Hello,

We load lathes with small robots and need a two-jaw pneumatic parallel gripper for round steel blanks of 40 to 44 mm diameter, up to 1 kg. We would take 500 a year for our standard cells and could pay about 600 euro each.

The blanks lie flat on the floor of trays 50 mm deep, with their axis level. The robot comes down on them from above, up to 0.5 mm off centre to either side. Only the fingers may dip below the tray's rim. Each jaw should travel 6 mm, open or close within 0.1 s, and bring the blank to the gripper's centre. The blanks are wet with coolant, so please count on a friction of 0.1, with accelerations of 1 g in any direction and a safety factor of two. There are some fine chips about.

The gripper should stay within 95 mm along the jaw travel, 45 mm front to back and 180 mm high, fingers included, and weigh no more than 1 kg.

Air is filtered, normally 6 bar but sometimes 8, from a 5/2 valve, through two M5 fittings on the front. We also need room for two of our 4 mm round magnetic switches, to show that the jaws are open or have closed.

Most robots carry a plate with M5 screws on 40 x 20 mm, a 20 mm spigot 2 mm high, and a 4 mm dowel that stands out 5 mm, 16 mm from the centre along the long side. Some cells hold the gripper by its back instead, with M5 screws on 48 x 20 mm and two 8 mm centring sleeves in the lower pair of holes. Please provide for both.

Kind regards

## Design

**1. What a wet 1 kg blank asks of the jaws**

Gravity plus 1 g, with a factor of two, is 1 × (9.81 + 9.81) × 2 = 39 N. At a friction of 0.1 the jaws must press with 392 N together, 196 N each, at 6 bar. Strength is checked at 8 bar.

The tray sets the fingers. A 40 mm blank has its axis 20 mm above the floor, so the tips may reach less than 20 mm below the axis. The rim is 30 mm above it.

**2. One upright cylinder, two levers**

One piston per jaw, lying flat, would need 196 / 0.8 / 0.6 = 408 mm² each, so two 25 mm bores. That means two sets of seals and a rack and pinion to keep the jaws in step, which the price argues against. I use one double-acting cylinder above the jaws.

A wedge could turn its stroke sideways. For 7.3 mm of piston and 6.28 mm of jaw it slopes 40.7° to the stroke. With a friction of 0.1 it delivers 226 / tan 46.4° = 215 N a jaw, before seals and guide take their share. Two bell-crank levers deliver 253 N before friction, and their bushes, forks and tips take less than a tenth of that. Both forks ride on one cross pin, so the jaws move together and centre the blank. Each fork is 2.9 mm thick, so the two lie side by side and one lever design serves both hands.

**3. Bore 32**

- Pulling the 8 mm rod in closes the jaws: 754 mm² × 0.6 MPa = 452 N, or 226 N a lever.
- The lever ratio is lowest near a 40 mm blank, 1.12. With a fifth allowed for friction, the grip is 226 × 1.12 × 0.8 = 202 N a jaw. It rises to 238 N fully open.
- A 25 mm bore would give 118 N. A 40 mm bore with the same 3.5 mm front and back walls would be 47 mm deep, over the limit.

The bore is honed 0.03 mm over size and hard-anodised back to 32. The bore's thinnest wall, 1.7 mm, is at the switch slots: 0.8 × 16 / 1.7 = 7.5 MPa at 8 bar.

**4. Balls, because the fingers are long**

The grip acts 55 mm below the lever's tip with the jaws open. At 8 bar that is 320 N × 55.4 mm = 17.7 N m on each jaw.

On plain slides, a jaw 25.6 mm long would carry this on a couple about 17 mm apart. At a friction of 0.1, only 157 N of the 253 N would reach a 40 mm blank. So each jaw runs on two rows of five 3.5 mm balls, between its own ground races and two hardened rails that serve both jaws.

The end balls sit 8.8 mm from the row's middle. At 8 bar each takes 17,700 × 8.8 / 387 = 402 N upright, or 569 N along the 45° contact, against a static rating of 1,160 N. Six set screws behind the back rail take out the play.

The housing is 7075-T6, because the lip under each rail is only 1.9 mm thick. A cover in the slot's roof keeps chips from the levers.

**5. Levers and pins**

The pivots stand 17 mm either side of the rod. A lever swings 24° for 7.3 mm of piston. With a 40 mm blank at 8 bar a pivot carries 302 N upright and 338 + 70 = 408 N sideways, the 70 N from the fork's slope. That is √(302² + 408²) = 508 N, or 14 MPa on a 6 x 6 mm composite bush. The pivot pins are pressed into both housing walls behind snap-in covers. A 4.5 mm hole in the back wall lets a drift push out pin and front cover.

**6. Fingers that fit the tray**

The notch centre is 16.6 mm above the tip, and the foot's underside is 35.9 mm above the notch centre. The pads open to 46 mm. At these diameters the blank rests on the notches' four mouth edges, not its flanks. This wedging raises the contact force at 40 mm to 202 / 0.917 = 220 N a jaw.

The shank is 12.7 x 17.5 mm: 320 N × 32.8 mm over about 457 mm³ is 23 MPa. Even doubled for the throat's radius, that is about half of 6061-T6's fatigue strength of some 95 MPa, so aluminium is ample and keeps the mass down. The finger comes off with two screws.

**7. Air, switches and mounting**

The right port leads up through the body and cap and opens the jaws. The left one leads under the body and up through the bore's floor. The drillings are at least 3 mm: 5.9 cm³ in 0.1 s is 8 m/s. A ferrite ring in the piston works the switches, which sit in two slots in the back. Their leads run out along the slots, and nothing inside is electric. The robot plate fits the cap and the bracket fits the body's back.

**8. Making 500 a year**

Castings would still need every bore, slot and pivot machined, so at this price and volume I pay for no casting tools.

- Housing (7075-T6), cylinder body, cap, fingers (6061-T6): milled and anodised. Each needs tool access from the faces that carry its features.
- Piston (6061-T6), rod (stainless 303), centring sleeves (303), pivot covers (acetal): turned, then the rod's clevis and the covers' tongues milled.
- Cross pin, pivot pins (100Cr6): turned, hardened, ground.
- Rails (100Cr6), jaws and levers (16MnCr5): milled with grinding stock, hardened, ground.
- Stops and slot cover (stainless 304, 1.2 mm): laser-cut and countersunk.
- Ball cages (PA6 in the model, to become acetal): moulded. 2,000 a year carry one small tool, and the pockets are undercut.
- Bought: 20 balls, bushes, seals, guide ring, magnet, dowels, clip, screws.

**9. Putting it together**

1. Lay the rails into the housing with slow retaining compound and key them, the back one loosely.
2. Hook both levers on the rod's cross pin. Lower them through the slot, press in the pivot pins, and snap in their covers.
3. Screw on the slot cover. Set each jaw, with its inner stop, on its lever's tip.
4. Slide in the greased ball rows and fit the outer stops. Before the compound sets, tighten the preload screws to 0.05 N m, then the back rail's key screws.
5. Lower the cylinder body over the rod and screw it down. Fit the piston and tighten its bolt to 3 N m.
6. Fit cap, sleeves and fingers. Test for leaks, stroke and force.

**10. Check against the brief**

- Blanks 40 to 44 mm, 0.5 mm off centre: met. About 0.9 mm is free on each side of a 44 mm blank, after play. At 40 mm each jaw has 1.6 mm of travel left.
- 1 kg: 2 × 220 × 0.1 = 44 N against 39 N. This rests on the assumed friction loss; to be tested.
- 6 mm a jaw: not shown yet. It is 6.28 mm by geometry, and play at tip, pins and bush takes up to about 0.2 mm, which leaves 6.08 mm. The four heights that set the piston's stroke must share the last 0.08 mm, so their tolerances have to be worked out. With 7 mm of piston it would be 6.01 mm, and the play would take it below 6 mm. The ball cages are 22.2 mm long, so they stay 0.13 mm clear of the stops when dry, and the lever tips clear the floors of their pockets by 0.23 mm. Soaked PA6 grows by some 2%, or 0.22 mm at each end, so the cages must change to acetal.
- 0.1 s: to be tested.
- Centring: given by the common cross pin; its accuracy is to be tested.
- Tray: met. Tips clear the floor by 3.4 mm, and the finger's foot clears the rim by 5.9 mm.
- Size: met by the bare gripper, 86 x 39.6 x 163.5 mm. The air fittings and the check valve have only 45 - 39.6 = 5.4 mm in front of it; the buyer must say whether the 45 mm counts them.
- Mass: estimated at 870 g without the check valve; to be weighed with it.
- 8 bar: the balls have a static safety of 2.0 with rigid walls. With the housing's give I estimate 1.7; to be tested.
- Fittings: met for collars up to an 8 mm hexagon. It measures 8 / cos 30° = 9.2 mm across its corners, so the port faces, which are sunk 1.2 mm, are 10 mm wide; 9 mm would not take it.
- Both mountings: the hole patterns are met. A plain plate on the back covers the switch slots, so that bracket needs a window; I have to ask whether it can have one.
- Switches: a 44 mm blank stops the piston only 3 mm from open, so each switch must be set by the edge of its range; to be tested.
- Chips: the levers are covered, but the ball rows have no wipers; to be tested.
- Coolant: open. Jaws and rails are uncoated steel, so a rust protection and a grease that doesn't wash out have to be chosen before release.
- Price: not costed; quotes have to be set against the 600 euro. One bore, paired identical parts, laser-cut stops and no casting tools serve it.

The mouth edges may mark soft blanks. This stays open: they are sharp in the model and must be rounded, and the buyer has yet to say which marks are allowed.

Holding the blank without air is missed: there is no back-up spring, so the grip is lost if the air fails, and the blank can fall. A pilot-operated check valve in the closing line, right by the left port, must trap the air until the opening line or, with the supply off, a hand vent releases it; how long it holds a blank has to be tested, and it adds to the price and the opening time.

The model that follows still lacks this valve. Which valve fits by the port, where its pilot line joins the opening line and how the hand vent is reached have to be worked out. I won't release the gripper before the valve is settled.

design.py (build123d, millimetres) builds the pieces and their assembly, and ends with product, the parts list, where each made piece names the folder of its shop programs. Its other words: bodies: what moves as one, the first standing still; joins: how the copies of a body hold; joints: a tree, each at 0 in the pose drawn; flexible: thin and springy; stops: copies that meet at the end of a range; loops: pins that close a linkage; couples: gears, screws, belts and cables; order: each copy with the way it comes from, and how far; show: about six seconds of the product at work; stands: false if it is held, hung or bolted down; mounted: what a wall, door or bench holds; along: threaded on before the wire is fixed; planet: wheels on a carrier; part_of: the larger machine; carries: the load of its use; yearly: how many are made in a year; spec: the ratings, loads, sizes and flows of such a product; drives: what moves each axis; tools: tool points with their payload; tolerances: datums, sizes and fits that matter, by piece. Part 1 of 2:

FILE: design.py
"""Two-jaw pneumatic parallel gripper: bore 32, 6 mm a jaw, lever drive, ball guide, V-notched fingers."""
import math

from build123d import *


# Shop standards
LEAD, FINE_LEAD = 0.3, 0.2  # lead-in at the mouth of a hole or seat; of a thread or shallow seat
CORNER = 1.5  # chamfer of the upright edges
SHEET = 1.2  # stops and slot cover
TAP_DRILL = {2: 1.6, 4: 3.3, 5: 4.2}
M4_CLEAR, M4_COARSE, M4_COUNTERBORE = 4.5, 4.8, 8  # ISO 273 medium and coarse, DIN 974
M2_CLEAR, M2_HEAD, M2_LENGTH = 2.8, 4.5, 5  # ISO 10642
M2_THREAD, M2_DRILLED = 4.6, 6

# Cylinder body
BODY_W, BODY_D, BODY_H = 64, 39.6, 48
PANEL_DEPTH, FRONT_PANEL_W, SIDE_PANEL_W, PANEL_GROOVE = 0.3, 33.6, 12.6, 0.6
BORE, BORE_LEAD, STROKE = 32, 1, 7.3  # H7 over its hard coat
HARD_COAT = 0.03  # half of it grows outward, so the bore is honed this much wider
FLOOR = 15
ROD_D, ROD_PASSAGE = 8, 8.3
ROD_BUSH_D, ROD_BUSH_L, ROD_BUSH_SEAT, ROD_BUSH_PRESS = 12, 10, 10.2, 0.04  # bush r7 in a seat H7
ROD_SEAL_D, ROD_SEAL_W, ROD_SEAL_CORD = 11, 2.2, 1.78  # gland for X-ring AS568-011
PORT_X, PORT_Z, PORT_FACE_D, PORT_FACE_DEPTH = 23.5, 24, 10, 1.2  # M5 air ports; the faces take an 8 mm hexagon
PORT_THREAD, PORT_DRILLED = 6, 8.5
AIR_D, FLOOR_AIR_X, CAP_AIR_X = 3, -13.5, 10
FACE_RING_CORD, FACE_RING_DEPTH = 1.5, 1.15
UPPER_RING_D, LOWER_RING_D, LOWER_RING_X = 7, 17, -18.6  # seats of O-rings 4 x 1.5 and 14 x 1.5
CAP_SCREW_PITCH, CAP_SCREW_L = (56.4, 32), 16
CAP_SCREW_THREAD, CAP_SCREW_DRILLED = 10.5, 13
TIE_PITCH, TIE_L, TIE_SUNK = (35, 26), 50, 5.5  # screws from body to housing
TIE_THREAD, TIE_DRILLED = 9, 11
DOWEL_D, DOWEL_L, DOWEL_PRESSED = 4, 10, 6
DOWEL_PRESS_DEPTH, DOWEL_SLIP_DEPTH = 7, 5.6
DOWEL_PRESS_D, DOWEL_SLIP_D, DOWELS = 3.98, 4.03, [(26, 11), (-26, -11)]
CAP_DOWEL = (-26, 0)  # lets the cap on one way round only, with its air way over the body's
MOUNT_X, MOUNT_ZS, MOUNT_THREAD, MOUNT_DRILLED = 24, (11, 31), 10, 13  # side mounting, 4 x M5; the end mounting is on the cap
MOUNT_SEAT_D, MOUNT_SEAT_DEPTH = 8, 2.5  # H7 for centring sleeves
SWITCH_X, SWITCH_Y, SWITCH_D, SWITCH_MOUTH = 10.5, 16.8, 4.2, 2.6  # C-slots for 4 mm cylinder switches

# Cap
CAP_H, CAP_RIM = 11, 7
RELIEF_R, RELIEF_CHAMFER = 3.9, 0.7
SPIGOT_D, SPIGOT_H, SPIGOT_LEAD = 31.94, 5.7, 0.5
CAP_GROOVE_D, CAP_GROOVE_W, CAP_GROOVE_Z = 28.9, 2.7, -3.1  # for O-ring 28.5 x 2
CAP_RING_D, CAP_RING_CORD = 28.5, 2
CROSS_Z, PLUG_L, PLUG_THREAD = 5, 4, 5.5  # plugged cross drilling
SWITCH_NOTCH_W = 5.2
FLANGE_PITCH, FLANGE_THREAD, FLANGE_DRILLED = (40, 20), 7.5, 9  # end mounting, 4 x M5, in line with the wrist; it leaves switches and ports free
PILOT_D, PILOT_DEPTH, FLANGE_PIN, FLANGE_PIN_DEPTH = 20, 2.5, (-16, 0), 5.6  # both H7, for the adapter's spigot and dowel

# Housing
HOUSING_W, HOUSING_D, HOUSING_H = BODY_W - 2 * PANEL_DEPTH, BODY_D - 2 * PANEL_DEPTH, 38
GUIDE_L, GUIDE_H, GUIDE_CHAMFER = 86, 15, 1
SLOT_W, SLOT_H, WALL_GROOVE_D = 17, 9.8, 3.6
PIVOT_X, PIVOT_Z = 17, 18.5
PIVOT_D, PIVOT_L, PIVOT_PRESS_D = 6, 24, 5.97  # reamed H6
PIVOT_PLAY, PIVOT_BAND = 0.015, 0.005  # the pin lies in the upper half of 6 f7, the shaft of a wrapped bush to ISO 3547
PIVOT_LEAD, PIVOT_LEAD_ANGLE = 1.2, 20  # leads the pin into both walls and past the bush's lining
DRIFT_D = 4.5  # through the pin's shoulder in the back wall: a drift pushes out pin and front cover
DISC_D, DISC_PLAY, DISC_EDGE = 16.5, 0.06, 0.1
DISC_T, DISC_FACE_T, DISC_HOLLOW_D = 4.4, 1.2, 15.4
TONGUES, TONGUE_GAP = 6, 5
BARB_D, BARB_NOSE_D, BARB_RAMP, BARB_H, BARB_BACK = 16.9, 16.3, 0.7, 0.8, 45  # about 25 N to push in, 55 N to pull out
BARB_GROOVE_D, BARB_GROOVE_W = 17.3, 1
NICK_D, NICK_DEPTH = 3, 2.5  # to prise out the back covers
CLEVIS_BORE = 17
LEVER_ROOM_W, LEVER_ROOM_LEAD = 7.2, 0.5
LEVER_ROOM = [(63, 13), (58.2, 24.8), (38, 28.5)]  # length and height of its steps; the middle one nests the hubs in line with the pivot holes
COVER_L, COVER_W, COVER_R, COVER_PLAY, COVER_SUNK = 33, 16.5, 3.1, 0.25, 0.1
COVER_SCREWS = [(12, 5.6), (-12, -5.6)]

BALL_D, BALL_Y, BALL_Z = 3.5, 8.1, 4.5  # in line with the grooves at the ends of the slot
RACE_R, CONTACT_ANGLE = 0.52 * BALL_D, 45  # each flank's radius, and where the ball touches it
FLANK = Vector(RACE_R - BALL_D / 2, 0).rotate(Axis.Z, CONTACT_ANGLE)  # from a flank's centre to the ball's
RACE_LEAD_D, RACE_LEAD_OUT = 6, 2.15  # a spherical lead-in at each end, its centre so far beyond the end
BALLS, BALL_PITCH = 5, 4.4
CAGE_L, CAGE_H, CAGE_T, CAGE_POCKET = 22.2, 5.6, 0.6, 3.6
CAGE_RIB_H, CAGE_RIB_T = 2, 1.5  # the rib cups each ball, with a mouth of 3.27
RAIL_L, RAIL_W, RAIL_H, RAIL_LEAD = 79, 5, 5, 0.6
RAIL_BED = 0.1  # play under the rail, which retaining compound fills
RAIL_POCKET_R, RAIL_POCKET_RUN = 8, 68
RAIL_BACK_L = RAIL_POCKET_RUN - 1  # the ground back ends within the pocket's straight
RAIL_END_W, RAIL_RUN_OUT_R, RAIL_BLEND_R = 2.6, 12, 3
KEY_PITCH, KEY_D = (38.4, 23), 2  # set screws in the underside, which key the rails and clamp them against the pockets' roofs
KEY_L, KEY_SUNK, KEY_RECESS_D = 2.5, 0.2, 2.4
KEY_RECESS_DEPTH = KEY_SUNK + KEY_L - (BALL_Z - RAIL_H / 2)
GIB_XS, GIB_D, GIB_L, GIB_ROOM = (-32.5, -23.5, -14.5, 14.5, 23.5, 32.5), 4, 5, 0.2  # set screws behind the back rail preload the balls

# Jaw and its stops
JAW_L, JAW_W, JAW_H, JAW_PROUD, JAW_CHAMFER = 25.6, 15.4, 12, 2.5, 0.3
TIP_POCKET_W, TIP_POCKET_L, TIP_POCKET_FLOOR, TIP_POCKET_R = 5.12, 9.6, 1.6, 1.6
ARM_RECESS_L, ARM_RECESS_FLOOR, ARM_RECESS_R = 20.6, 8.6, 3.1
QUENCH_R = 0.5  # at the floors of both pockets
FINGER_SCREW_D, LONG_SCREW_X = 4, 6.5
SHORT_SCREW_X = -7.5
FINGER_SCREWS = [(LONG_SCREW_X, 0), (SHORT_SCREW_X, 0)]
SLEEVE_D, SLEEVE_BORE, SLEEVE_L, SLEEVE_SEAT, SLEEVE_PLAY = 6.5, 4.4, 2.8, 1.5, 0.04
OUTER_SCREW_Y, STOP_SCREW_Z, STOP_INSET, STOP_R, EAR_R = 4.7, 4.6, 0.2, 0.5, 1.4
INNER_SCREW_Y = 4.2  # closer, so that the jaw takes its stops one way round only
INNER_STOP_W = 16.5  # passes up through the slot

# Lever
LEVER_T, FORK_T, HUB_R, STEP_R = 6, 2.9, 6, 1
THRUST_D, THRUST_H = 11, 0.5  # a boss on each side runs on the housing's wall
LEVER_BUSH_D, LEVER_BUSH_BORE, LEVER_BUSH_PRESS = 8, 6.03, 0.04
FORK_REACH, FORK_STEP, FORK_END_W, FORK_GAP = 20.5, 10.5, 9, 5.02
FORK_ROOT = 16  # the ground flanks end here, past the cross pin's nearest place
TIP_AT, TIP_R = (10.6, -14), 2.5
NECK_ANGLE, NECK_LEAN, NECK_R, CROOK_R = 135, 43, 1.6, 3.1
PIN_DROP = 1.5  # cross pin below the pivots, jaws open

# Piston, rod and cross pin
PISTON_D, PISTON_H, PISTON_LEAD = 31.7, 20, 0.5
BOSS_D, BOSS_H = 18, 0.5
GUIDE_GROOVE_D, GUIDE_GROOVE_W, GUIDE_GROOVE_Z = 29, 4.15, 2.5
GUIDE_RING_D, GUIDE_RING_W, GUIDE_RING_GAP = 31.96, 4, 1
SEAL_GROOVE_D, SEAL_GROOVE_W, SEAL_GROOVE_Z, SEAL_CORD = 27.4, 3.15, 9, 2.62  # gland for X-ring AS568-121
ROD_SOCKET, BOLT_D, BOLT_L = 7, 4, 16  # at 3 N m the rod's end bears on the socket's floor with 140 MPa
SOCKET_GROOVE_D, SOCKET_GROOVE_W, SOCKET_GROOVE_Z, SOCKET_CORD = 10.3, 2, 2, 1.5  # gland for O-ring 8 x 1.5
MAGNET_D, MAGNET_BORE, MAGNET_T = 25, 15, 4  # 6 mT at the switches, under 1 mT in the side lobes: a 3 mT switch is on for 5 to each side
MAGNET_SEAT_D, MAGNET_Z = 25.2, 15  # its floor seats the bolt too
ROD_PLAY, ROD_LEAD, ROD_THREAD, ROD_DRILLED = 0.03, 0.8, 9.5, 12
CLEVIS_D, CLEVIS_W, CLEVIS_GAP = 15, 12, 6.2
CLEVIS_BELOW, CLEVIS_ABOVE, CLEVIS_THROAT = 4.5, 11.5, 7.5
PIN_D, PIN_PLAY, PIN_HEAD_D, PIN_HEAD_H, PIN_GRIP, PIN_L = 5, 0.02, 7, 1.2, 12.1, 13.9
CLIP_GROOVE_D, CLIP_GROOVE_W, CLIP_D, CLIP_T = 3.2, 0.65, 7, 0.6  # DIN 6799 3.2

# Finger; x runs outward from the middle of the jaw, z up from the tip
FINGER_L, FINGER_T, FINGER_CHAMFER = 64, 17.5, 0.8
FOOT_L, FOOT_H, FOOT_R = 28, 11.5, 2.5
SHANK_W, THROAT_R = 12.7, 3.1
PAD_X, PAD_H, PAD_R = -5.8, 28, 2
VEE_Z, VEE_DEPTH, VEE_ANGLE, VEE_R = 16.6, 4.6, 120, 3.1
TIP_X, BEVEL_H = 3.5, 20.3
FINGER_COUNTERBORE = 8.2
LONG_SCREW_L, LONG_SEAT_Z = 40, 31
SHORT_SCREW_L, SHORT_SUNK = 16, 3.2

# Heights in the product, and the travel that follows from the levers
JAW_Z = FINGER_L
HOUSING_Z = JAW_Z + JAW_PROUD
BODY_Z = HOUSING_Z + HOUSING_H
CAP_Z = BODY_Z + BODY_H
PISTON_Z = BODY_Z + FLOOR
LEVER_Z = HOUSING_Z + PIVOT_Z
PIN_Z = LEVER_Z - PIN_DROP
ROD_TOP = PISTON_Z + ROD_SOCKET - PIN_Z
RACE_Z = JAW_PROUD + BALL_Z
FORK_DIP = math.degrees(math.atan(PIN_DROP / PIVOT_X))
SWING = FORK_DIP + math.degrees(math.atan((STROKE - PIN_DROP) / PIVOT_X))
TIP_OPEN = Vector(TIP_AT).rotate(Axis.Z, FORK_DIP)
JAW_X = PIVOT_X + TIP_OPEN.X
JAW_TRAVEL = TIP_OPEN.X - TIP_OPEN.rotate(Axis.Z, -SWING).X
CAGE_X = JAW_X - JAW_TRAVEL / 4

UP = (Align.CENTER, Align.CENTER, Align.MIN)
DOWN = (Align.CENTER, Align.CENTER, Align.MAX)


def corners(pitch):
    """The four places of a rectangular pattern."""
    return [(sx * pitch[0] / 2, sy * pitch[1] / 2) for sx, sy in ((1, 1), (-1, 1), (-1, -1), (1, -1))]


def entering(points, outward):
    """Places for holes that go into a face whose normal is outward."""
    return Locations(*[Plane(point, z_dir=outward).location for point in points])


def seat(d, depth, lead=LEAD):
    """A flat-bottomed hole with a chamfered mouth."""
    Cylinder(d / 2, depth, align=DOWN, mode=Mode.SUBTRACT)
    Cone(d / 2, d / 2 + lead, lead, align=DOWN, mode=Mode.SUBTRACT)


def tapped(size, thread, drilled):
    seat(size, thread, FINE_LEAD)
    Cylinder(TAP_DRILL[size] / 2, drilled, align=DOWN, mode=Mode.SUBTRACT)


def rounded_at(sketch, points, radius):
    """Fillets the corners of a sketch that lie nearest to the points."""
    fillet([sketch.vertices().sort_by_distance(point)[0] for point in points], radius)


def ball_race(length, y, z, side):
    """A gothic arch along x, on that side of the balls at y, z, with its lead-ins."""
    with BuildPart() as groove:
        with BuildSketch(Plane.YZ):
            for flank, mode in ((1, Mode.ADD), (-1, Mode.INTERSECT)):
                with Locations((y - side * FLANK.X, z - flank * FLANK.Y)):
                    Circle(RACE_R, mode=mode)
        extrude(amount=length / 2, both=True)
        with Locations(*[(end * (length / 2 + RACE_LEAD_OUT), y, z) for end in (-1, 1)]):
            Sphere(RACE_LEAD_D / 2, rotation=(0, 90, 0))
    return groove.part


def block_outline(width, depth):
    with BuildSketch() as outline:
        Rectangle(width, depth)
        chamfer(outline.vertices(), CORNER)
    return outline.sketch


def cap_outline():
    with BuildSketch() as outline:
        add(block_outline(BODY_W, BODY_D))
        with Locations((SWITCH_X, BODY_D / 2), (-SWITCH_X, BODY_D / 2)):
            SlotCenterToCenter(BODY_D - 2 * SWITCH_Y, SWITCH_NOTCH_W, rotation=90, mode=Mode.SUBTRACT)
    return outline.sketch


def crown_outline():
    """The cap's raised middle, relieved round the four screw heads."""
    with BuildSketch() as outline:
        Rectangle(BODY_W, BODY_D)
        with Locations(*corners((BODY_W, BODY_D))):
            RectangleRounded(BODY_W - CAP_SCREW_PITCH[0] + 2 * RELIEF_R, BODY_D - CAP_SCREW_PITCH[1] + 2 * RELIEF_R, RELIEF_R, mode=Mode.SUBTRACT)
        chamfer([v for v in outline.vertices() if abs(v.X) > BODY_W / 2 - 0.01 or abs(v.Y) > BODY_D / 2 - 0.01], RELIEF_CHAMFER)
    return outline.sketch


def make_cap():
    with BuildPart() as cap:
        extrude(crown_outline(), CAP_H)
        extrude(cap_outline(), CAP_RIM)
        extrude(cap_outline(), CAP_H, mode=Mode.INTERSECT)
        Cylinder(SPIGOT_D / 2, SPIGOT_H, align=DOWN)
        chamfer(cap.edges().group_by(Axis.Z)[0], SPIGOT_LEAD)
        with BuildSketch(Plane.XY.offset(CAP_GROOVE_Z)):
            Circle(BORE / 2)
            Circle(CAP_GROOVE_D / 2, mode=Mode.SUBTRACT)
        extrude(amount=CAP_GROOVE_W / 2, both=True, mode=Mode.SUBTRACT)
        with Locations(*corners(CAP_SCREW_PITCH)):
            Hole(M4_CLEAR / 2)
        # Opening air: up from the body, along the cross drilling, down through the spigot
        with Locations((PORT_X, 0, CROSS_Z), (CAP_AIR_X, 0, CROSS_Z)):
            Cylinder(AIR_D / 2, CROSS_Z + SPIGOT_H, align=DOWN, mode=Mode.SUBTRACT)
        with entering([(BODY_W / 2, 0, CROSS_Z)], (1, 0, 0)):
            tapped(4, PLUG_THREAD, BODY_W / 2 - CAP_AIR_X + AIR_D / 2)
        with entering([CAP_DOWEL], (0, 0, -1)):
            seat(DOWEL_SLIP_D, DOWEL_SLIP_DEPTH)
        # End mounting
        with Locations((0, 0, CAP_H)):
            seat(PILOT_D, PILOT_DEPTH)
            with Locations(FLANGE_PIN):
                seat(DOWEL_D, FLANGE_PIN_DEPTH)
            with Locations(*corners(FLANGE_PITCH)):
                tapped(5, FLANGE_THREAD, FLANGE_DRILLED)
    return cap.part


def make_body():
    with BuildPart() as body:
        extrude(block_outline(BODY_W, BODY_D), BODY_H)
        with BuildSketch():
            with GridLocations(0, BODY_D, 1, 2):
                Rectangle(FRONT_PANEL_W, 2 * PANEL_DEPTH)
            with GridLocations(FRONT_PANEL_W, BODY_D, 2, 2):
                RegularPolygon(PANEL_GROOVE, 4)
            with GridLocations(BODY_W, 0, 2, 1):
                Rectangle(2 * PANEL_DEPTH, SIDE_PANEL_W)
            with Locations((SWITCH_X, SWITCH_Y), (-SWITCH_X, SWITCH_Y)):
                Circle(SWITCH_D / 2)
                Rectangle(SWITCH_MOUTH, SWITCH_D, align=(Align.CENTER, Align.MIN))
        extrude(amount=BODY_H, mode=Mode.SUBTRACT)
        # Bore, bush seat, seal gland and rod passage
        with Locations((0, 0, BODY_H)):
            CounterSinkHole((BORE + HARD_COAT) / 2, (BORE + HARD_COAT) / 2 + BORE_LEAD * math.tan(math.radians(30)), BODY_H - FLOOR, 60)
        with Locations((0, 0, FLOOR)):
            seat(ROD_BUSH_D, ROD_BUSH_SEAT)
            Hole(ROD_SEAL_D / 2, ROD_BUSH_SEAT + ROD_SEAL_W)
        with entering([(0, 0, 0)], (0, 0, -1)):
            seat(ROD_PASSAGE, FLOOR)
        # Screws and dowels
        with Locations((0, 0, BODY_H)):
            with Locations(*corners(CAP_SCREW_PITCH)):
                tapped(4, CAP_SCREW_THREAD, CAP_SCREW_DRILLED)
            with Locations(*corners(TIE_PITCH)):
                CounterBoreHole(M4_CLEAR / 2, M4_COUNTERBORE / 2, TIE_SUNK, BODY_H)
            with Locations(CAP_DOWEL):
                seat(DOWEL_PRESS_D, DOWEL_PRESS_DEPTH)
        with entering(DOWELS, (0, 0, -1)):
            seat(DOWEL_SLIP_D, DOWEL_SLIP_DEPTH)
        # Ports: the right one opens the jaws, the left one closes them
        with entering([(x, -BODY_D / 2, PORT_Z) for x in (PORT_X, -PORT_X)], (0, -1, 0)):
            seat(PORT_FACE_D, PORT_FACE_DEPTH, FINE_LEAD)
            Hole(AIR_D / 2, (BODY_D + AIR_D) / 2)
            with Locations((0, 0, -PORT_FACE_DEPTH)):
                tapped(5, PORT_THREAD, PORT_DRILLED)
        with Locations((PORT_X, 0, BODY_H)):
            CounterBoreHole(AIR_D / 2, UPPER_RING_D / 2, FACE_RING_DEPTH, BODY_H - PORT_Z)
        with Locations((-PORT_X, 0)):
            Hole(AIR_D / 2, PORT_Z)
        with Locations((FLOOR_AIR_X, 0)):
            Hole(AIR_D / 2, FLOOR)
        with Locations((LOWER_RING_X, 0)):
            Hole(LOWER_RING_D / 2, FACE_RING_DEPTH)
        # Side mounting
        with entering([(x, BODY_D / 2, z) for x in (MOUNT_X, -MOUNT_X) for z in MOUNT_ZS], (0, 1, 0)):
            tapped(5, MOUNT_THREAD, MOUNT_DRILLED)
        with entering([(x, BODY_D / 2, MOUNT_ZS[0]) for x in (MOUNT_X, -MOUNT_X)], (0, 1, 0)):
            seat(MOUNT_SEAT_D, MOUNT_SEAT_DEPTH)
    return body.part


def make_housing():
    with BuildPart() as housing:
        extrude(block_outline(GUIDE_L, HOUSING_D), GUIDE_H)
        chamfer(housing.edges().group_by(Axis.Z)[0], GUIDE_CHAMFER)
        with BuildSketch(Plane.XZ):
            with Locations((GUIDE_L / 2, GUIDE_H), (-GUIDE_L / 2, GUIDE_H)):
                RegularPolygon(CORNER, 4)
        extrude(amount=HOUSING_D / 2, both=True, mode=Mode.SUBTRACT)
        with BuildSketch(Plane.XY.offset(GUIDE_H)):
            add(block_outline(HOUSING_W, HOUSING_D))
        extrude(amount=HOUSING_H - GUIDE_H)
        # Slot, ball grooves and rail pockets
        with BuildSketch(Plane.YZ):
            Rectangle(SLOT_W, 2 * SLOT_H)
            with Locations((BALL_Y, BALL_Z), (-BALL_Y, BALL_Z)):
                Circle(WALL_GROOVE_D / 2)
        extrude(amount=GUIDE_L / 2, both=True, mode=Mode.SUBTRACT)
        with BuildSketch(Plane.XY.offset(BALL_Z + RAIL_H / 2)):
            with Locations((0, GIB_ROOM / 2)):
                RectangleRounded(RAIL_POCKET_RUN + 2 * RAIL_POCKET_R, SLOT_W + 2 * RAIL_W + GIB_ROOM, RAIL_POCKET_R)
        extrude(amount=-RAIL_H - RAIL_BED, mode=Mode.SUBTRACT)
        with entering(corners(KEY_PITCH), (0, 0, -1)):
            Hole(KEY_D / 2, BALL_Z)
        with entering([(x, HOUSING_D / 2, BALL_Z) for x in GIB_XS], (0, 1, 0)):
            seat(GIB_D, (HOUSING_D - SLOT_W) / 2, FINE_LEAD)
        # Room for the levers, the clevis and the slot cover
        for length, height in LEVER_ROOM:
            with BuildSketch():
                SlotOverall(length, LEVER_ROOM_W)
            extrude(amount=height, mode=Mode.SUBTRACT)
        roof = housing.faces().filter_by(Plane.XY).filter_by_position(Axis.Z, SLOT_H, SLOT_H)[0]
        chamfer(roof.inner_wires().edges(), LEVER_ROOM_LEAD)
        with BuildSketch():
            RectangleRounded(COVER_L + 2 * COVER_PLAY, SLOT_W, COVER_R)
        extrude(amount=SLOT_H + SHEET + COVER_SUNK, mode=Mode.SUBTRACT)
        with entering([(x, y, SLOT_H + SHEET + COVER_SUNK) for x, y in COVER_SCREWS], (0, 0, -1)):
            seat(2, M2_THREAD, (M2_CLEAR - 2) / 2)
            Hole(TAP_DRILL[2] / 2, M2_DRILLED)
        with Locations((0, 0, HOUSING_H)):
            seat(CLEVIS_BORE, HOUSING_H)
            with Locations(*corners(TIE_PITCH)):
                tapped(4, TIE_THREAD, TIE_DRILLED)
            with Locations(*DOWELS):
                seat(DOWEL_PRESS_D, DOWEL_PRESS_DEPTH)
        # Pivots and their covers
        for side in (-1, 1):
            with entering([(x, side * HOUSING_D / 2, PIVOT_Z) for x in (PIVOT_X, -PIVOT_X)], (0, side, 0)):
                seat(DISC_D, DISC_T, DISC_EDGE)
                with Locations((0, 0, -DISC_T)):
                    Cylinder(BARB_GROOVE_D / 2, BARB_GROOVE_W, align=UP, mode=Mode.SUBTRACT)
        for x in (PIVOT_X, -PIVOT_X):
            with entering([(x, DISC_T - HOUSING_D / 2, PIVOT_Z)], (0, -1, 0)):
                seat(PIVOT_PRESS_D, HOUSING_D / 2 - DISC_T + PIVOT_L / 2)
                Hole(DRIFT_D / 2)
            with entering([(x, HOUSING_D / 2, PIVOT_Z + DISC_D / 2)], (0, 1, 0)):
                Hole(NICK_D / 2, NICK_DEPTH)
    return housing.part


def cover_profile():
    """Radius and height of the pivot cover's outside, from the tip of a tongue to the show face."""
    r = (DISC_D - DISC_PLAY) / 2
    root = BARB_H + (BARB_D / 2 - r) / math.tan(math.radians(BARB_BACK))
    return [(BARB_NOSE_D / 2, 0), (BARB_D / 2, BARB_RAMP), (BARB_D / 2, BARB_H), (r, root), (r, DISC_T)]


def make_pivot_cover():
    """A disc whose tongues snap into the groove of its seat."""
    with BuildPart() as disc:
        with BuildSketch(Plane.XZ):
            Polygon((0, 0), *cover_profile(), (0, DISC_T), align=None)
        revolve(axis=Axis.Z)
        with BuildSketch():
            Circle(DISC_HOLLOW_D / 2)
            with PolarLocations(0, TONGUES // 2, angular_range=180):
                Rectangle(2 * DISC_D, TONGUE_GAP)
        extrude(amount=DISC_T - DISC_FACE_T, mode=Mode.SUBTRACT)
    return disc.part


def rail_outline(width=RAIL_W):
    """The race is at y = 0; the run-outs are relieved from the pocket's, so that only the ground back bears."""
    end, back = RAIL_L / 2, RAIL_BACK_L / 2
    with BuildSketch() as outline:
        with BuildLine():
            Polyline((-end, RAIL_END_W), (-end, 0), (end, 0), (end, RAIL_END_W))
            RadiusArc((end, RAIL_END_W), (back, width), -RAIL_RUN_OUT_R)
            Line((back, width), (-back, width))
            RadiusArc((-back, width), (-end, RAIL_END_W), -RAIL_RUN_OUT_R)
        make_face()
        rounded_at(outline, [(back, width), (-back, width)], RAIL_BLEND_R)
    return outline.sketch


def make_rail():
    with BuildPart() as rail:
        extrude(rail_outline(), RAIL_H / 2, both=True)
        chamfer([edge for edge in rail.faces().filter_by(Axis.Z).edges() if edge.center().Y > RAIL_W / 2], RAIL_LEAD)
        add(ball_race(RAIL_L, BALL_Y - SLOT_W / 2, 0, 1), mode=Mode.SUBTRACT)
        with entering([(x, y - SLOT_W / 2, -RAIL_H / 2) for x, y in corners(KEY_PITCH)[:2]], (0, 0, -1)):
            Hole(KEY_RECESS_D / 2, KEY_RECESS_DEPTH)
    return rail.part


def make_cage():
    """A strip with a rib along the races; the balls snap into its spherical pockets."""
    with BuildPart() as cage:
        with BuildSketch():
            RectangleRounded(CAGE_L, CAGE_H, STOP_R)
        extrude(amount=CAGE_T / 2, both=True)
        Box(CAGE_L, CAGE_RIB_H, CAGE_RIB_T)
        with GridLocations(BALL_PITCH, 0, BALLS, 1):
            Sphere(CAGE_POCKET / 2, rotation=(0, 0, 90), mode=Mode.SUBTRACT)
    return cage.part


def stop_screws(y):
    return [(y, STOP_SCREW_Z), (-y, STOP_SCREW_Z)]


OUTER_SCREWS, INNER_SCREWS = stop_screws(OUTER_SCREW_Y), stop_screws(INNER_SCREW_Y)
OUTER_STOP_W = 2 * (BALL_Y + EAR_R)


def make_jaw():
    with BuildPart() as jaw:
        Box(JAW_L, JAW_W, JAW_H, align=UP)
        chamfer(jaw.edges().filter_by(Axis.X), JAW_CHAMFER)
        for side in (-1, 1):
            add(ball_race(JAW_L, side * BALL_Y, RACE_Z, -side), mode=Mode.SUBTRACT)
        with BuildSketch(Plane.XY.offset(ARM_RECESS_FLOOR)):
            RectangleRounded(ARM_RECESS_L, TIP_POCKET_L, ARM_RECESS_R)
        extrude(amount=JAW_H, mode=Mode.SUBTRACT)
        fillet(jaw.edges().filter_by_position(Axis.Z, ARM_RECESS_FLOOR, ARM_RECESS_FLOOR), QUENCH_R)
        with BuildSketch(Plane.XY.offset(TIP_POCKET_FLOOR)):
            RectangleRounded(TIP_POCKET_W, TIP_POCKET_L, TIP_POCKET_R)
        extrude(amount=JAW_H, mode=Mode.SUBTRACT)
        fillet(jaw.edges().filter_by_position(Axis.Z, TIP_POCKET_FLOOR, TIP_POCKET_FLOOR), QUENCH_R)
        with entering(FINGER_SCREWS, (0, 0, -1)):
            seat(SLEEVE_D, SLEEVE_SEAT, FINE_LEAD)
            Hole(FINGER_SCREW_D / 2)
        for end, screws in ((1, OUTER_SCREWS), (-1, INNER_SCREWS)):
            with entering([(end * JAW_L / 2, y, z) for y, z in screws], (end, 0, 0)):
                seat(2, M2_THREAD, (M2_CLEAR - 2) / 2)
                Hole(TAP_DRILL[2] / 2, M2_DRILLED)
    return jaw.part


def stop_outline(width):
    """The jaw's section, with an ear in each ball groove."""
    with BuildSketch() as outline:
        with Locations((0, JAW_H / 2)):
            RectangleRounded(JAW_W, JAW_H - 2 * STOP_INSET, STOP_R)
        with Locations((0, RACE_Z)):
            SlotOverall(OUTER_STOP_W, 2 * EAR_R)
        if width < OUTER_STOP_W:
            Rectangle(width, 2 * JAW_H, mode=Mode.INTERSECT)
    return outline.sketch


def countersunk_plate(outline, screws):
    with BuildPart() as plate:
        extrude(outline, SHEET)
        with Locations(*[(x, y, SHEET) for x, y in screws]):
            CounterSinkHole(M2_CLEAR / 2, M2_HEAD / 2, SHEET, 90)
    return plate.part


def make_outer_stop():
    return countersunk_plate(stop_outline(OUTER_STOP_W), OUTER_SCREWS)


def make_inner_stop():
    return countersunk_plate(stop_outline(INNER_STOP_W), INNER_SCREWS)


def cover_outline():
    with BuildSketch() as outline:
        RectangleRounded(COVER_L, COVER_W, COVER_R)
    return outline.sketch


def make_slot_cover():
    return countersunk_plate(cover_outline(), [(x, -y) for x, y in COVER_SCREWS])


def lever_outline(gap=FORK_GAP):
    """Pivot at the origin, fork toward -x, round tip at TIP_AT."""
    tip = Vector(TIP_AT)
    back = tip.normalized().rotate(Axis.Z, math.degrees(math.acos((HUB_R - TIP_R) / tip.length)))
    neck = tip + Vector(TIP_R, 0).rotate(Axis.Z, NECK_ANGLE)
    crook = Vector(neck.X + (HUB_R + neck.Y) * math.tan(math.radians(NECK_LEAN)), -HUB_R)
    with BuildSketch() as outline:
        with BuildLine():
            Polyline(neck, crook, (-FORK_STEP, -HUB_R), (-FORK_REACH, -FORK_END_W / 2), (-FORK_REACH, FORK_END_W / 2), (-FORK_STEP, HUB_R), (0, HUB_R))
            RadiusArc((0, HUB_R), back * HUB_R, HUB_R)
            Line(back * HUB_R, tip + back * TIP_R)
            ThreePointArc(tip + back * TIP_R, tip - Vector(0, TIP_R), neck)
        make_face()
        rounded_at(outline, [neck], NECK_R)
        rounded_at(outline, [crook], CROOK_R)
        with Locations((-FORK_REACH, 0)):
            SlotCenterToCenter(2 * (FORK_REACH - FORK_ROOT), gap, mode=Mode.SUBTRACT)
        fillet(outline.vertices().group_by(Axis.X)[0], STOP_R)
    return outline.sketch


def make_lever():
    with BuildPart() as lever:
        extrude(lever_outline(), LEVER_T, dir=(0, 0, 1))
        with BuildSketch(Plane.XZ):  # the two forks lie side by side
            with Locations((-FORK_STEP, FORK_T)):
                RectangleRounded(FORK_REACH, LEVER_T, STEP_R, align=(Align.MAX, Align.MIN))
        extrude(amount=2 * HUB_R, both=True, mode=Mode.SUBTRACT)
        with Locations((0, 0, -THRUST_H)):
            Cylinder(THRUST_D / 2, LEVER_T + 2 * THRUST_H, align=UP)
        for z, way in ((LEVER_T + THRUST_H, 1), (-THRUST_H, -1)):
            with entering([(0, 0, z)], (0, 0, way)):
                seat(LEVER_BUSH_D, LEVER_T)
    return lever.part


def make_piston():
    with BuildPart() as piston:
        with Locations((0, 0, BOSS_H)):
            Cylinder(PISTON_D / 2, PISTON_H - BOSS_H, align=UP)
        chamfer(piston.edges().filter_by(GeomType.CIRCLE), PISTON_LEAD)
        Cylinder(BOSS_D / 2, BOSS_H, align=UP)
        with BuildSketch(Plane.XZ):
            for d, width, z in ((GUIDE_GROOVE_D, GUIDE_GROOVE_W, GUIDE_GROOVE_Z), (SEAL_GROOVE_D, SEAL_GROOVE_W, SEAL_GROOVE_Z)):
                with Locations((d / 2, z)):
                    Rectangle(BORE / 2, width, align=Align.MIN)
            with Locations((0, SOCKET_GROOVE_Z)):
                Rectangle(SOCKET_GROOVE_D / 2, SOCKET_GROOVE_W, align=Align.MIN)
        revolve(axis=Axis.Z, mode=Mode.SUBTRACT)
        with Locations((0, 0, PISTON_H)):
            seat(MAGNET_SEAT_D, PISTON_H - MAGNET_Z)
            Hole(M4_CLEAR / 2)
        with entering([(0, 0, 0)], (0, 0, -1)):
            seat(ROD_D, ROD_SOCKET)
    return piston.part


def make_rod():
    """The cross pin's axis is y."""
    with BuildPart() as rod:
        with Locations((0, 0, -CLEVIS_BELOW)):
            Cylinder(CLEVIS_D / 2, CLEVIS_BELOW + CLEVIS_ABOVE, align=UP)
        chamfer(rod.edges().filter_by(GeomType.CIRCLE), LEAD)
        Cylinder((ROD_D - ROD_PLAY) / 2, ROD_TOP, align=UP)
        with BuildSketch(Plane.XZ):  # lead-in for the rod seal
            Polygon(((ROD_D - ROD_PLAY) / 2, ROD_TOP - ROD_LEAD), (ROD_D, ROD_TOP), (ROD_D / 2 - LEAD, ROD_TOP), align=None)
        revolve(axis=Axis.Z, mode=Mode.SUBTRACT)
        Box(CLEVIS_D, CLEVIS_W, 3 * ROD_TOP, mode=Mode.INTERSECT)
        with Locations((0, 0, CLEVIS_THROAT)):
            Box(CLEVIS_D, CLEVIS_GAP, CLEVIS_D, align=DOWN, mode=Mode.SUBTRACT)
        with entering([(0, -CLEVIS_W / 2, 0)], (0, -1, 0)):
            seat(PIN_D, CLEVIS_W)
        with Locations((0, 0, ROD_TOP)):
            tapped(BOLT_D, ROD_THREAD, ROD_DRILLED)
    return rod.part


def make_cross_pin():
    """The head bears at z = 0."""
    with BuildPart() as pin:
        Cylinder((PIN_D - PIN_PLAY) / 2, PIN_L, align=UP)
        chamfer(pin.edges().group_by(Axis.Z)[-1], LEAD)
        Cylinder(PIN_HEAD_D / 2, PIN_HEAD_H, align=DOWN)
        with BuildSketch(Plane.XZ):
            with Locations((CLIP_GROOVE_D / 2, PIN_GRIP)):
                Rectangle(PIN_D, CLIP_GROOVE_W, align=Align.MIN)
        revolve(axis=Axis.Z, mode=Mode.SUBTRACT)
    return pin.part


def make_pivot_pin():
    """Pressed into both walls of the housing; the lever's bush turns on its middle."""
    r = (PIVOT_D - PIVOT_PLAY) / 2
    end = r - PIVOT_LEAD * math.tan(math.radians(PIVOT_LEAD_ANGLE))
    with BuildPart() as pin:
        with BuildSketch(Plane.XZ):
            Polygon((0, 0), (end, 0), (r, PIVOT_LEAD), (r, PIVOT_L - PIVOT_LEAD), (end, PIVOT_L), (0, PIVOT_L), align=None)
        revolve(axis=Axis.Z)
    return pin.part


def make_sleeve():
    with BuildPart() as sleeve:
        Cylinder((SLEEVE_D - SLEEVE_PLAY) / 2, SLEEVE_L, align=UP)
        chamfer(sleeve.edges().filter_by(GeomType.CIRCLE), LEAD)
        Hole(SLEEVE_BORE / 2)
    return sleeve.part


def finger_outline():
    outer, shank, foot = FOOT_L / 2, FOOT_L / 2 - SHANK_W, FINGER_L - FOOT_H
    mouth = VEE_DEPTH * math.tan(math.radians(VEE_ANGLE / 2))
    with BuildSketch() as outline:
        Polygon((PAD_X, 0), (TIP_X, 0), (outer, BEVEL_H), (outer, FINGER_L), (-outer, FINGER_L), (-outer, foot), (shank, foot), (shank, PAD_H),
                (PAD_X, PAD_H), (PAD_X, VEE_Z + mouth), (PAD_X + VEE_DEPTH, VEE_Z), (PAD_X, VEE_Z - mouth), align=None)
        rounded_at(outline, [(-outer, foot)], FOOT_R)
        rounded_at(outline, [(shank, foot), (shank, PAD_H)], THROAT_R)
        rounded_at(outline, [(PAD_X, PAD_H), (PAD_X, 0)], PAD_R)
        rounded_at(outline, [(PAD_X + VEE_DEPTH, VEE_Z)], VEE_R)
    return outline.sketch


def make_finger():
    with BuildPart() as finger:
        with BuildSketch(Plane.XZ):
            add(finger_outline())
        extrude(amount=FINGER_T / 2, both=True)
        sides = finger.faces().filter_by(Axis.Y)
        chamfer([edge for edge in sides.edges() if edge.center().Z < FINGER_L - 0.01], FINGER_CHAMFER)
        with Locations(*[(x, y, FINGER_L) for x, y in FINGER_SCREWS]):
            seat(SLEEVE_D, SLEEVE_SEAT, FINE_LEAD)
        with entering([(LONG_SCREW_X, 0, 0)], (0, 0, -1)):
            CounterBoreHole(M4_CLEAR / 2, FINGER_COUNTERBORE / 2, LONG_SEAT_Z, FINGER_L)
        with Locations((SHORT_SCREW_X, 0, FINGER_L - FOOT_H)):
            Hole(M4_COUNTERBORE / 2, SHORT_SUNK)
            Hole(M4_COARSE / 2, FOOT_H)
    return finger.part


# Bought parts


def make_cap_screw(length, d=4, head=7, key=3):
    """ISO 4762."""
    with BuildPart() as screw:
        Cylinder(head / 2, d, align=UP)
        chamfer(screw.edges().group_by(Axis.Z)[-1], 0.09 * d)
        Cylinder(d / 2, length, align=DOWN)
        chamfer(screw.edges().group_by(Axis.Z)[0], 0.12 * d)
        with BuildSketch(Plane.XY.offset(d)):
            RegularPolygon(key / 2, 6, major_radius=False)
        extrude(amount=-0.55 * d, mode=Mode.SUBTRACT)
    return screw.part


def make_button_screw(length, d=4, head=7.6, high=2.2, key=2.5):
    """ISO 7380."""
    with BuildPart() as screw:
        with BuildSketch(Plane.XZ):
            with BuildLine():
                Polyline((0.2 * head, high), (0, high), (0, -length), (d / 2, -length), (d / 2, 0), (head / 2, 0), (head / 2, 0.15 * high))
                RadiusArc((0.2 * head, high), (head / 2, 0.15 * high), 0.55 * head)
            make_face()
        revolve(axis=Axis.Z)
        chamfer(screw.edges().group_by(Axis.Z)[0], 0.12 * d)
        with BuildSketch(Plane.XY.offset(high)):
            RegularPolygon(key / 2, 6, major_radius=False)
        extrude(amount=-0.6 * high, mode=Mode.SUBTRACT)
    return screw.part


def make_countersunk_screw(d=2, key=1.3):
    """ISO 10642."""
    with BuildPart() as screw:
        Cone(d / 2, M2_HEAD / 2, (M2_HEAD - d) / 2, align=DOWN)
        Cylinder(d / 2, M2_LENGTH, align=DOWN)
        chamfer(screw.edges().group_by(Axis.Z)[0], 0.1 * d)
        with BuildSketch():
            RegularPolygon(key / 2, 6, major_radius=False)
        extrude(amount=-0.45 * d, mode=Mode.SUBTRACT)
    return screw.part


def make_set_screw(d, length):
    """ISO 4026."""
    key = {2: 0.9, 4: 2}[d]
    with BuildPart() as screw:
        Cylinder(d / 2, length, align=DOWN)
        chamfer(screw.edges().group_by(Axis.Z)[0], 0.12 * d)
        with BuildSketch():
            RegularPolygon(key / 2, 6, major_radius=False)
        extrude(amount=-0.4 * d, mode=Mode.SUBTRACT)
    return screw.part


def make_dowel(d, length):
    """ISO 8734."""
    with BuildPart() as pin:
        Cylinder(d / 2, length, align=UP)
        chamfer(pin.edges().filter_by(GeomType.CIRCLE), 0.08 * d)
    return pin.part


def make_ring(bore, outside, length, edge=0.0, slit=0.0):
    """A bush, magnet or guide ring, standing on z = 0."""
    with BuildPart() as ring:
        Cylinder(outside / 2, length, align=UP)
        Hole(bore / 2)
        if edge:
            chamfer(ring.edges().filter_by(GeomType.CIRCLE), edge)
        if slit:
            Box(slit, outside, length, align=(Align.CENTER, Align.MIN, Align.MIN), mode=Mode.SUBTRACT)
    return ring.part


def make_o_ring(bore, cord):
    with BuildPart() as ring:
        Torus((bore + cord) / 2, cord / 2)
    return ring.part


def make_x_ring(inner, outer, cord):
    """Four lips, centred in the gland between the two diameters."""
    lip = 0.22 * cord
    with BuildPart() as ring:
        with BuildSketch(Plane.XZ):
            with Locations(((inner + outer) / 4, 0)):
                Rectangle(0.76 * cord, 0.76 * cord)
                with GridLocations(cord - 2 * lip, cord - 2 * lip, 2, 2):
                    Circle(lip)
        revolve(axis=Axis.Z)
    return ring.part


def make_e_clip():
    """DIN 6799."""
    with BuildPart() as clip:
        Cylinder(CLIP_D / 2, CLIP_T, align=UP)
        Hole(CLIP_GROOVE_D / 2)
        Box(CLIP_D, 0.85 * CLIP_GROOVE_D, CLIP_T, align=(Align.MIN, Align.CENTER, Align.MIN), mode=Mode.SUBTRACT)
    return clip.part


def make_ball():
    with BuildPart() as ball:
        Sphere(BALL_D / 2)
    return ball.part

if __name__ == "__main__":
    SIDES = [Rot(0, 0, 0), Rot(0, 0, 180)]  # right, left
    FLIP, TO_FRONT = Rot(180, 0, 0), Rot(90, 0, 0)
    on_housing, on_body, on_cap, on_piston = Pos(0, 0, HOUSING_Z), Pos(0, 0, BODY_Z), Pos(0, 0, CAP_Z), Pos(0, 0, PISTON_Z)
    pivots = [side * Pos(PIVOT_X, 0, LEVER_Z) * TO_FRONT for side in SIDES]
    jaws = [side * Pos(JAW_X, 0, JAW_Z) for side in SIDES]
    rows = [side * Pos(CAGE_X, y, HOUSING_Z + BALL_Z) * TO_FRONT for side in SIDES for y in (-BALL_Y, BALL_Y)]
    outer_ends, inner_ends = ([jaw * turn * Plane.YZ.offset(JAW_L / 2).location for jaw in jaws] for turn in SIDES)
    on_cover = on_housing * Pos(0, 0, SLOT_H + SHEET + COVER_SUNK) * FLIP
    on_pin = Pos(0, -CLEVIS_W / 2, PIN_Z) * Rot(-90, 0, 0)

    lever, jaw, finger, rail, cage, disc, sleeve = make_lever(), make_jaw(), make_finger(), make_rail(), make_cage(), make_pivot_cover(), make_sleeve()
    outer_stop, inner_stop, ball, small_screw = make_outer_stop(), make_inner_stop(), make_ball(), make_countersunk_screw()
    cap_screw, tie_screw = make_cap_screw(CAP_SCREW_L), make_cap_screw(TIE_L)
    long_screw, short_screw = make_cap_screw(LONG_SCREW_L), make_button_screw(SHORT_SCREW_L)
    pivot_pin, dowel = make_pivot_pin(), make_dowel(DOWEL_D, DOWEL_L)
    lever_bush = make_ring(LEVER_BUSH_BORE, LEVER_BUSH_D + LEVER_BUSH_PRESS, LEVER_T, edge=0.2)
    key_screw, gib_screw = make_set_screw(KEY_D, KEY_L), make_set_screw(GIB_D, GIB_L)

    assembly = Compound(children=[
        on_housing * make_housing(),  # Housing-1
        on_body * make_body(),  # Cylinder body-1
        on_cap * make_cap(),  # Cap-1
        *[on_cap * Pos(x, y, CAP_RIM) * cap_screw for x, y in corners(CAP_SCREW_PITCH)],  # Cap screw
        *[on_cap * Pos(x, y, -TIE_SUNK) * tie_screw for x, y in corners(TIE_PITCH)],  # Housing screw
        *[on_body * Pos(x, y, -DOWEL_PRESSED) * dowel for x, y in DOWELS],  # Dowel
        on_cap * Pos(*CAP_DOWEL, -DOWEL_PRESSED) * dowel,  # Dowel-3
        on_cap * Pos(BODY_W / 2 - LEAD, 0, CROSS_Z) * Rot(0, 90, 0) * make_set_screw(4, PLUG_L),  # Passage plug-1
        on_cap * Pos(0, 0, CAP_GROOVE_Z) * make_o_ring(CAP_RING_D, CAP_RING_CORD),  # Cap O-ring-1
        on_cap * Pos(PORT_X, 0, -FACE_RING_DEPTH / 2) * make_o_ring(UPPER_RING_D - 2 * FACE_RING_CORD, FACE_RING_CORD),  # Upper passage O-ring-1
        on_body * Pos(LOWER_RING_X, 0, FACE_RING_DEPTH / 2) * make_o_ring(LOWER_RING_D - 2 * FACE_RING_CORD, FACE_RING_CORD),  # Lower passage O-ring-1
        on_piston * Pos(0, 0, -ROD_BUSH_SEAT) * make_ring(ROD_D, ROD_BUSH_D + ROD_BUSH_PRESS, ROD_BUSH_L, edge=0.4),  # Rod bush-1
        on_piston * Pos(0, 0, -ROD_BUSH_SEAT - ROD_SEAL_W / 2) * make_x_ring(ROD_D, ROD_SEAL_D, ROD_SEAL_CORD),  # Rod seal-1
        on_piston * make_piston(),  # Piston-1
        on_piston * Pos(0, 0, SEAL_GROOVE_Z + SEAL_GROOVE_W / 2) * make_x_ring(SEAL_GROOVE_D, BORE, SEAL_CORD),  # Piston seal-1
        on_piston * Pos(0, 0, GUIDE_GROOVE_Z + (GUIDE_GROOVE_W - GUIDE_RING_W) / 2) * make_ring(GUIDE_GROOVE_D, GUIDE_RING_D, GUIDE_RING_W, slit=GUIDE_RING_GAP),  # Guide ring-1
        on_piston * Pos(0, 0, MAGNET_Z) * make_ring(MAGNET_BORE, MAGNET_D, MAGNET_T, edge=0.3),  # Magnet-1
        on_piston * Pos(0, 0, SOCKET_GROOVE_Z + SOCKET_GROOVE_W / 2) * make_o_ring(ROD_D, SOCKET_CORD),  # Socket O-ring-1
        on_piston * Pos(0, 0, MAGNET_Z) * make_cap_screw(BOLT_L),  # Piston bolt-1
        Pos(0, 0, PIN_Z) * make_rod(),  # Rod-1
        on_pin * make_cross_pin(),  # Cross pin-1
        on_pin * Pos(0, 0, PIN_GRIP) * Rot(0, 0, 90) * make_e_clip(),  # Clip-1
        *[pivot * Rot(0, 0, FORK_DIP) * Pos(0, 0, -LEVER_T / 2) * lever for pivot in pivots],  # Lever
        *[pivot * Pos(0, 0, -LEVER_T / 2) * lever_bush for pivot in pivots],  # Lever bush
        *[pivot * Pos(0, 0, -PIVOT_L / 2) * pivot_pin for pivot in pivots],  # Pivot pin
        *[pivot * turn * Pos(0, 0, HOUSING_D / 2 - DISC_T) * disc for pivot in pivots for turn in (Rot(), FLIP)],  # Pivot cover
        on_cover * make_slot_cover(),  # Slot cover-1
        *[on_cover * Pos(x, -y, SHEET) * small_screw for x, y in COVER_SCREWS],  # Cover screw
        *[on_housing * side * Pos(0, SLOT_W / 2, BALL_Z) * rail for side in SIDES],  # Rail
        *[on_housing * Pos(x, y, KEY_SUNK) * FLIP * key_screw for x, y in corners(KEY_PITCH)],  # Key screw
        *[on_housing * Pos(x, SLOT_W / 2 + RAIL_W + GIB_L, BALL_Z) * Rot(-90, 0, 0) * gib_screw for x in GIB_XS],  # Gib screw
        *[place * jaw for place in jaws],  # Jaw
        *[row * cage for row in rows],  # Ball cage
        *[row * place * ball for row in rows for place in GridLocations(BALL_PITCH, 0, BALLS, 1)],  # Ball
        *[end * outer_stop for end in outer_ends],  # Outer stop
        *[end * inner_stop for end in inner_ends],  # Inner stop
        *[end * Pos(y, z, SHEET) * small_screw for ends, screws in ((outer_ends, OUTER_SCREWS), (inner_ends, INNER_SCREWS)) for end in ends for y, z in screws],  # Stop screw
        *[place * Pos(x, y, -SLEEVE_L / 2) * sleeve for place in jaws for x, y in FINGER_SCREWS],  # Centring sleeve
        *[side * Pos(JAW_X, 0, 0) * finger for side in SIDES],  # Finger
        *[side * Pos(JAW_X + LONG_SCREW_X, 0, LONG_SEAT_Z) * FLIP * long_screw for side in SIDES],  # Long finger screw
        *[place * Pos(SHORT_SCREW_X, 0, SHORT_SUNK - FOOT_H) * FLIP * short_screw for place in jaws],  # Short finger screw
    ])


def copies(name, *numbers):
    return [f"{name}-{n}" for n in numbers]


def balls_of(row):
    return copies("Ball", *range((row - 1) * BALLS + 1, row * BALLS + 1))


def jaw_copies(n):
    return [*(f"{name}-{n}" for name in ("Jaw", "Outer stop", "Inner stop", "Finger", "Long finger screw", "Short finger screw")),
            *copies("Stop screw", 2 * n - 1, 2 * n, 2 * n + 3, 2 * n + 4), *copies("Centring sleeve", 2 * n - 1, 2 * n)]


def put(names, way, travel):
    return {"put": names, "from": way, "travel": travel}


ABOVE, BELOW, FRONT, BACK = [0, 0, 1], [0, 0, -1], [0, -1, 0], [0, 1, 0]
HANDS = [(1, "right", 1), (2, "left", -1)]  # copy, name, outward along x
ROWS = [(1, "right", 1), (2, "right", 1), (3, "left", -1), (4, "left", -1)]
GIB_SCREWS = copies("Gib screw", *range(1, len(GIB_XS) + 1))
HARD_ANODISED = "#8f8875 anodised aluminium"

product = {
    "name": "Two-jaw pneumatic parallel gripper",
    "yearly": 500,
    "pieces": {
        "Housing": {"folder": "housing", "material": "aluminium 7075-T6", "finish": HARD_ANODISED},
        "Cylinder body": {"folder": "cylinder_body", "material": "aluminium 6061-T6", "finish": HARD_ANODISED},
        "Cap": {"folder": "cap", "material": "aluminium 6061-T6", "finish": "#1f55d0 anodised aluminium"},
        "Piston": {"folder": "piston", "material": "aluminium 6061-T6", "finish": "aluminium"},
        "Rod": {"folder": "rod", "material": "stainless steel 303", "finish": "stainless steel"},
        "Cross pin": {"folder": "cross_pin", "material": "bearing steel 100Cr6", "finish": "ground steel"},
        "Pivot pin": {"folder": "pivot_pin", "material": "bearing steel 100Cr6", "finish": "ground steel"},
        "Lever": {"folder": "lever", "material": "case-hardening steel 16MnCr5", "finish": "blackened steel"},
        "Pivot cover": {"folder": "pivot_cover", "material": "acetal (POM)", "finish": "black plastic"},
        "Slot cover": {"folder": "slot_cover", "material": "stainless steel 304", "finish": "stainless steel"},
        "Rail": {"folder": "rail", "material": "bearing steel 100Cr6", "finish": "ground steel"},
        "Jaw": {"folder": "jaw", "material": "case-hardening steel 16MnCr5", "finish": "ground steel"},
        "Ball cage": {"folder": "ball_cage", "material": "PA6", "finish": "white plastic", "flexible": True},
        "Outer stop": {"folder": "outer_stop", "material": "stainless steel 304", "finish": "stainless steel"},
        "Inner stop": {"folder": "inner_stop", "material": "stainless steel 304", "finish": "stainless steel"},
        "Centring sleeve": {"folder": "centring_sleeve", "material": "stainless steel 303", "finish": "stainless steel"},
        "Finger": {"folder": "finger", "material": "aluminium 6061-T6", "finish": "#e2e2e4 anodised aluminium"},
        "Cap screw": {"bought": f"ISO4762 M4x{CAP_SCREW_L}", "finish": "stainless steel"},
        "Housing screw": {"bought": f"ISO4762 M4x{TIE_L}"},
        "Piston bolt": {"bought": f"ISO4762 M{BOLT_D}x{BOLT_L}"},
        "Long finger screw": {"bought": f"ISO4762 M4x{LONG_SCREW_L}", "finish": "blackened steel"},
        "Short finger screw": {"bought": f"ISO7380 M4x{SHORT_SCREW_L}", "finish": "blackened steel"},
        "Stop screw": {"bought": f"ISO10642 M2x{M2_LENGTH}", "finish": "stainless steel"},
        "Cover screw": {"bought": f"ISO10642 M2x{M2_LENGTH}", "finish": "stainless steel"},
        "Passage plug": {"bought": f"ISO4026 M4x{PLUG_L}"},
        "Gib screw": {"bought": f"ISO4026 M{GIB_D}x{GIB_L}"},
        "Key screw": {"bought": f"ISO4026 M{KEY_D}x{KEY_L}"},
        "Clip": {"bought": "DIN6799 3.2"},
        "Ball": {"bought": f"BALL {BALL_D}"},
        "Dowel": {"bought": "hardened dowel pin 4 m6 x 10, steel, ISO 8734", "material": "hardened steel, 60 HRC", "finish": "ground steel", "grams": 0.99},
        "Lever bush": {"bought": "wrapped composite bush 6 x 8 x 6", "material": "mild steel strip with sintered bronze and PTFE lining", "finish": "tin-plated steel", "grams": 0.99},
        "Rod bush": {"bought": "sintered bronze bush 8 x 12 x 10", "material": "sintered bronze SINT-A50, oil-soaked", "finish": "bronze, brass-coloured", "grams": 4.15},
        "Magnet": {"bought": "plastic-bonded ferrite ring magnet 25 x 15 x 4, magnetised along, Br 0.24 T", "material": "plastic-bonded ferrite magnet", "finish": "dark grey plastic", "grams": 4.5},
        "Guide ring": {"bought": "split piston guide ring 32 x 29 x 4, acetal", "material": "acetal (POM)", "finish": "white plastic", "grams": 0.8, "flexible": True},
        "Piston seal": {"bought": "X-ring seal 26.64 x 2.62, AS568-121, NBR 70", "material": "rubber NBR", "finish": "black rubber", "grams": 0.6},
        "Rod seal": {"bought": "X-ring seal 7.66 x 1.78, AS568-011, NBR 70", "material": "rubber NBR", "finish": "black rubber", "grams": 0.1},
        "Cap O-ring": {"bought": "ORING 28.5x2", "material": "rubber NBR"},
        "Upper passage O-ring": {"bought": "ORING 4x1.5", "material": "rubber NBR"},
        "Lower passage O-ring": {"bought": "ORING 14x1.5", "material": "rubber NBR"},
        "Socket O-ring": {"bought": "ORING 8x1.5", "material": "rubber NBR"},
    },
    "bodies": {
        "frame": ["Housing-1", "Cylinder body-1", "Cap-1"],
        "piston": ["Piston-1", "Piston seal-1", "Guide ring-1", "Magnet-1", "Socket O-ring-1", "Piston bolt-1", "Rod-1", "Cross pin-1", "Clip-1"],
        **{f"{hand} lever": [f"Lever-{n}", f"Lever bush-{n}"] for n, hand, _ in HANDS},
        **{f"{hand} jaw": jaw_copies(n) for n, hand, _ in HANDS},
        **{f"ball row {n}": [f"Ball cage-{n}"] for n, _, _ in ROWS},
        **{ball.lower(): [ball] for n, _, _ in ROWS for ball in balls_of(n)},
    },
    "joins": [
        *[[name, "Housing-1", "press"] for name in copies("Dowel", 1, 2) + copies("Pivot pin", 1, 2)],
        ["Dowel-3", "Cylinder body-1", "press"],
        *[[name, "Housing-1", "snap"] for name in copies("Pivot cover", 1, 2, 3, 4)],
        *[[f"Lever bush-{n}", f"Lever-{n}", "press"] for n in (1, 2)],
        ["Rod bush-1", "Cylinder body-1", "press"],
        ["Magnet-1", "Piston-1", "glue"],
        *[[name, "Housing-1", "glue"] for name in copies("Rail", 1, 2)],  # bedded in slow retaining compound, under both rails and behind the back one
        ["Passage plug-1", "Cap-1", "glue"],
        ["Piston bolt-1", "Rod-1", "glue"],
        *[[name, "Housing-1", "glue"] for name in GIB_SCREWS + copies("Key screw", 1, 2, 3, 4) + copies("Cover screw", 1, 2)],
        *[[name, f"Jaw-{n}", "glue"] for n in (1, 2) for name in jaw_copies(n) if "screw" in name],
    ],
    "joints": [
        {"name": "piston", "type": "slide", "on": "frame", "moves": "piston", "at": [0, 0, PISTON_Z], "axis": [0, 0, 1], "range": [0, STROKE]},
        *[{"name": f"{hand} lever", "type": "hinge", "on": "frame", "moves": f"{hand} lever", "at": [out * PIVOT_X, 0, LEVER_Z], "axis": [0, out, 0], "range": [0, SWING]} for _, hand, out in HANDS],
        *[{"name": f"{hand} jaw", "type": "slide", "on": "frame", "moves": f"{hand} jaw", "at": [out * JAW_X, 0, HOUSING_Z + BALL_Z], "axis": [-out, 0, 0], "range": [0, JAW_TRAVEL]} for _, hand, out in HANDS],
        *[{"name": f"ball row {n}", "type": "slide", "on": "frame", "moves": f"ball row {n}", "at": [out * CAGE_X, out * (-1) ** n * BALL_Y, HOUSING_Z + BALL_Z], "axis": [-out, 0, 0], "range": [0, JAW_TRAVEL / 2]} for n, _, out in ROWS],
        *[{"name": ball.lower(), "type": "hinge", "on": f"ball row {n}", "moves": ball.lower(), "axis": [0, 0, -(-1) ** n],
           "at": [out * (CAGE_X + (k - (BALLS - 1) / 2) * BALL_PITCH), out * (-1) ** n * BALL_Y, HOUSING_Z + BALL_Z]} for n, _, out in ROWS for k, ball in enumerate(balls_of(n))],
    ],
    "stops": [
        {"joint": "piston", "at": 0, "between": ["Piston-1", "Cylinder body-1"]},
        {"joint": "piston", "at": STROKE, "between": ["Piston-1", "Cap-1"]},
    ],
    "loops": [
        *[{"between": [f"{hand} lever", "piston"], "type": "slot", "at": [0, out * (LEVER_T - FORK_T) / 2, PIN_Z], "axis": [0, 1, 0], "along": [out * PIVOT_X, 0, PIN_DROP]} for _, hand, out in HANDS],
        *[{"between": [f"{hand} jaw", f"{hand} lever"], "type": "slot", "at": [out * JAW_X, 0, LEVER_Z + TIP_OPEN.Y], "axis": [0, 1, 0], "along": [0, 0, 1]} for _, hand, out in HANDS],
    ],
    # The balls roll between jaw and rail, so each row travels half as far as its jaw
    "couples": [
        *[{"follows": f"ball row {n}", "drive": f"{hand} jaw", "ratio": 0.5, "friction": True, "planet": True, "between": [balls_of(n)[0], f"Jaw-{(n + 1) // 2}"]} for n, hand, _ in ROWS],
        *[{"follows": ball.lower(), "drive": f"ball row {n}", "ratio": math.degrees(2 / BALL_D), "friction": True, "planet": True, "between": [ball, "Rail-1" if out * (-1) ** n > 0 else "Rail-2"]}
          for n, _, out in ROWS for ball in balls_of(n)],
    ],
    # Supply: filtered air, 2 to 8 bar, rated 6 bar, from the cell's 5/2 valve to the two M5 ports. There is no electric part and no cable.
    # Rated is the pull on the annulus at 6 bar, peak the same at 8 bar.
    "drives": [{"joint": "piston", "by": ["Cylinder body-1", "Piston-1"], "rated": 452, "peak": 603, "speed": 120}],
    "tools": [{"on": "Finger-1", "at": [JAW_X + PAD_X + VEE_DEPTH, 0, VEE_Z], "payload_kg": 1}],
    "order": [
        {"put": ["Housing-1"]},
        put(copies("Dowel", 1, 2), ABOVE, 15),
        {"put": ["Rail-1"], "path": [[0, -(SLOT_W + RAIL_W) / 2, 0], [0, 0, -20]]},
        {"put": ["Rail-2"], "path": [[0, (SLOT_W + RAIL_W) / 2, 0], [0, 0, -20]]},
        put(copies("Key screw", 1, 2, 3, 4), BELOW, 10),  # the front rail's to 0.1 N m now, the back rail's after the gib screws
        {"group": "lever drive", "steps": [
            {"put": ["Rod-1"]},
            put(["Cross pin-1"], FRONT, 20),
            put(["Clip-1"], ABOVE, 12),
            *[step for n, hand, out in HANDS for step in (
                {"group": f"{hand} lever", "steps": [{"put": [f"Lever-{n}"]}, put([f"Lever bush-{n}"], [0, -out, 0], 12)]},
                put([f"@{hand} lever"], [out * PIVOT_X, 0, PIN_DROP], 20))],
        ]},
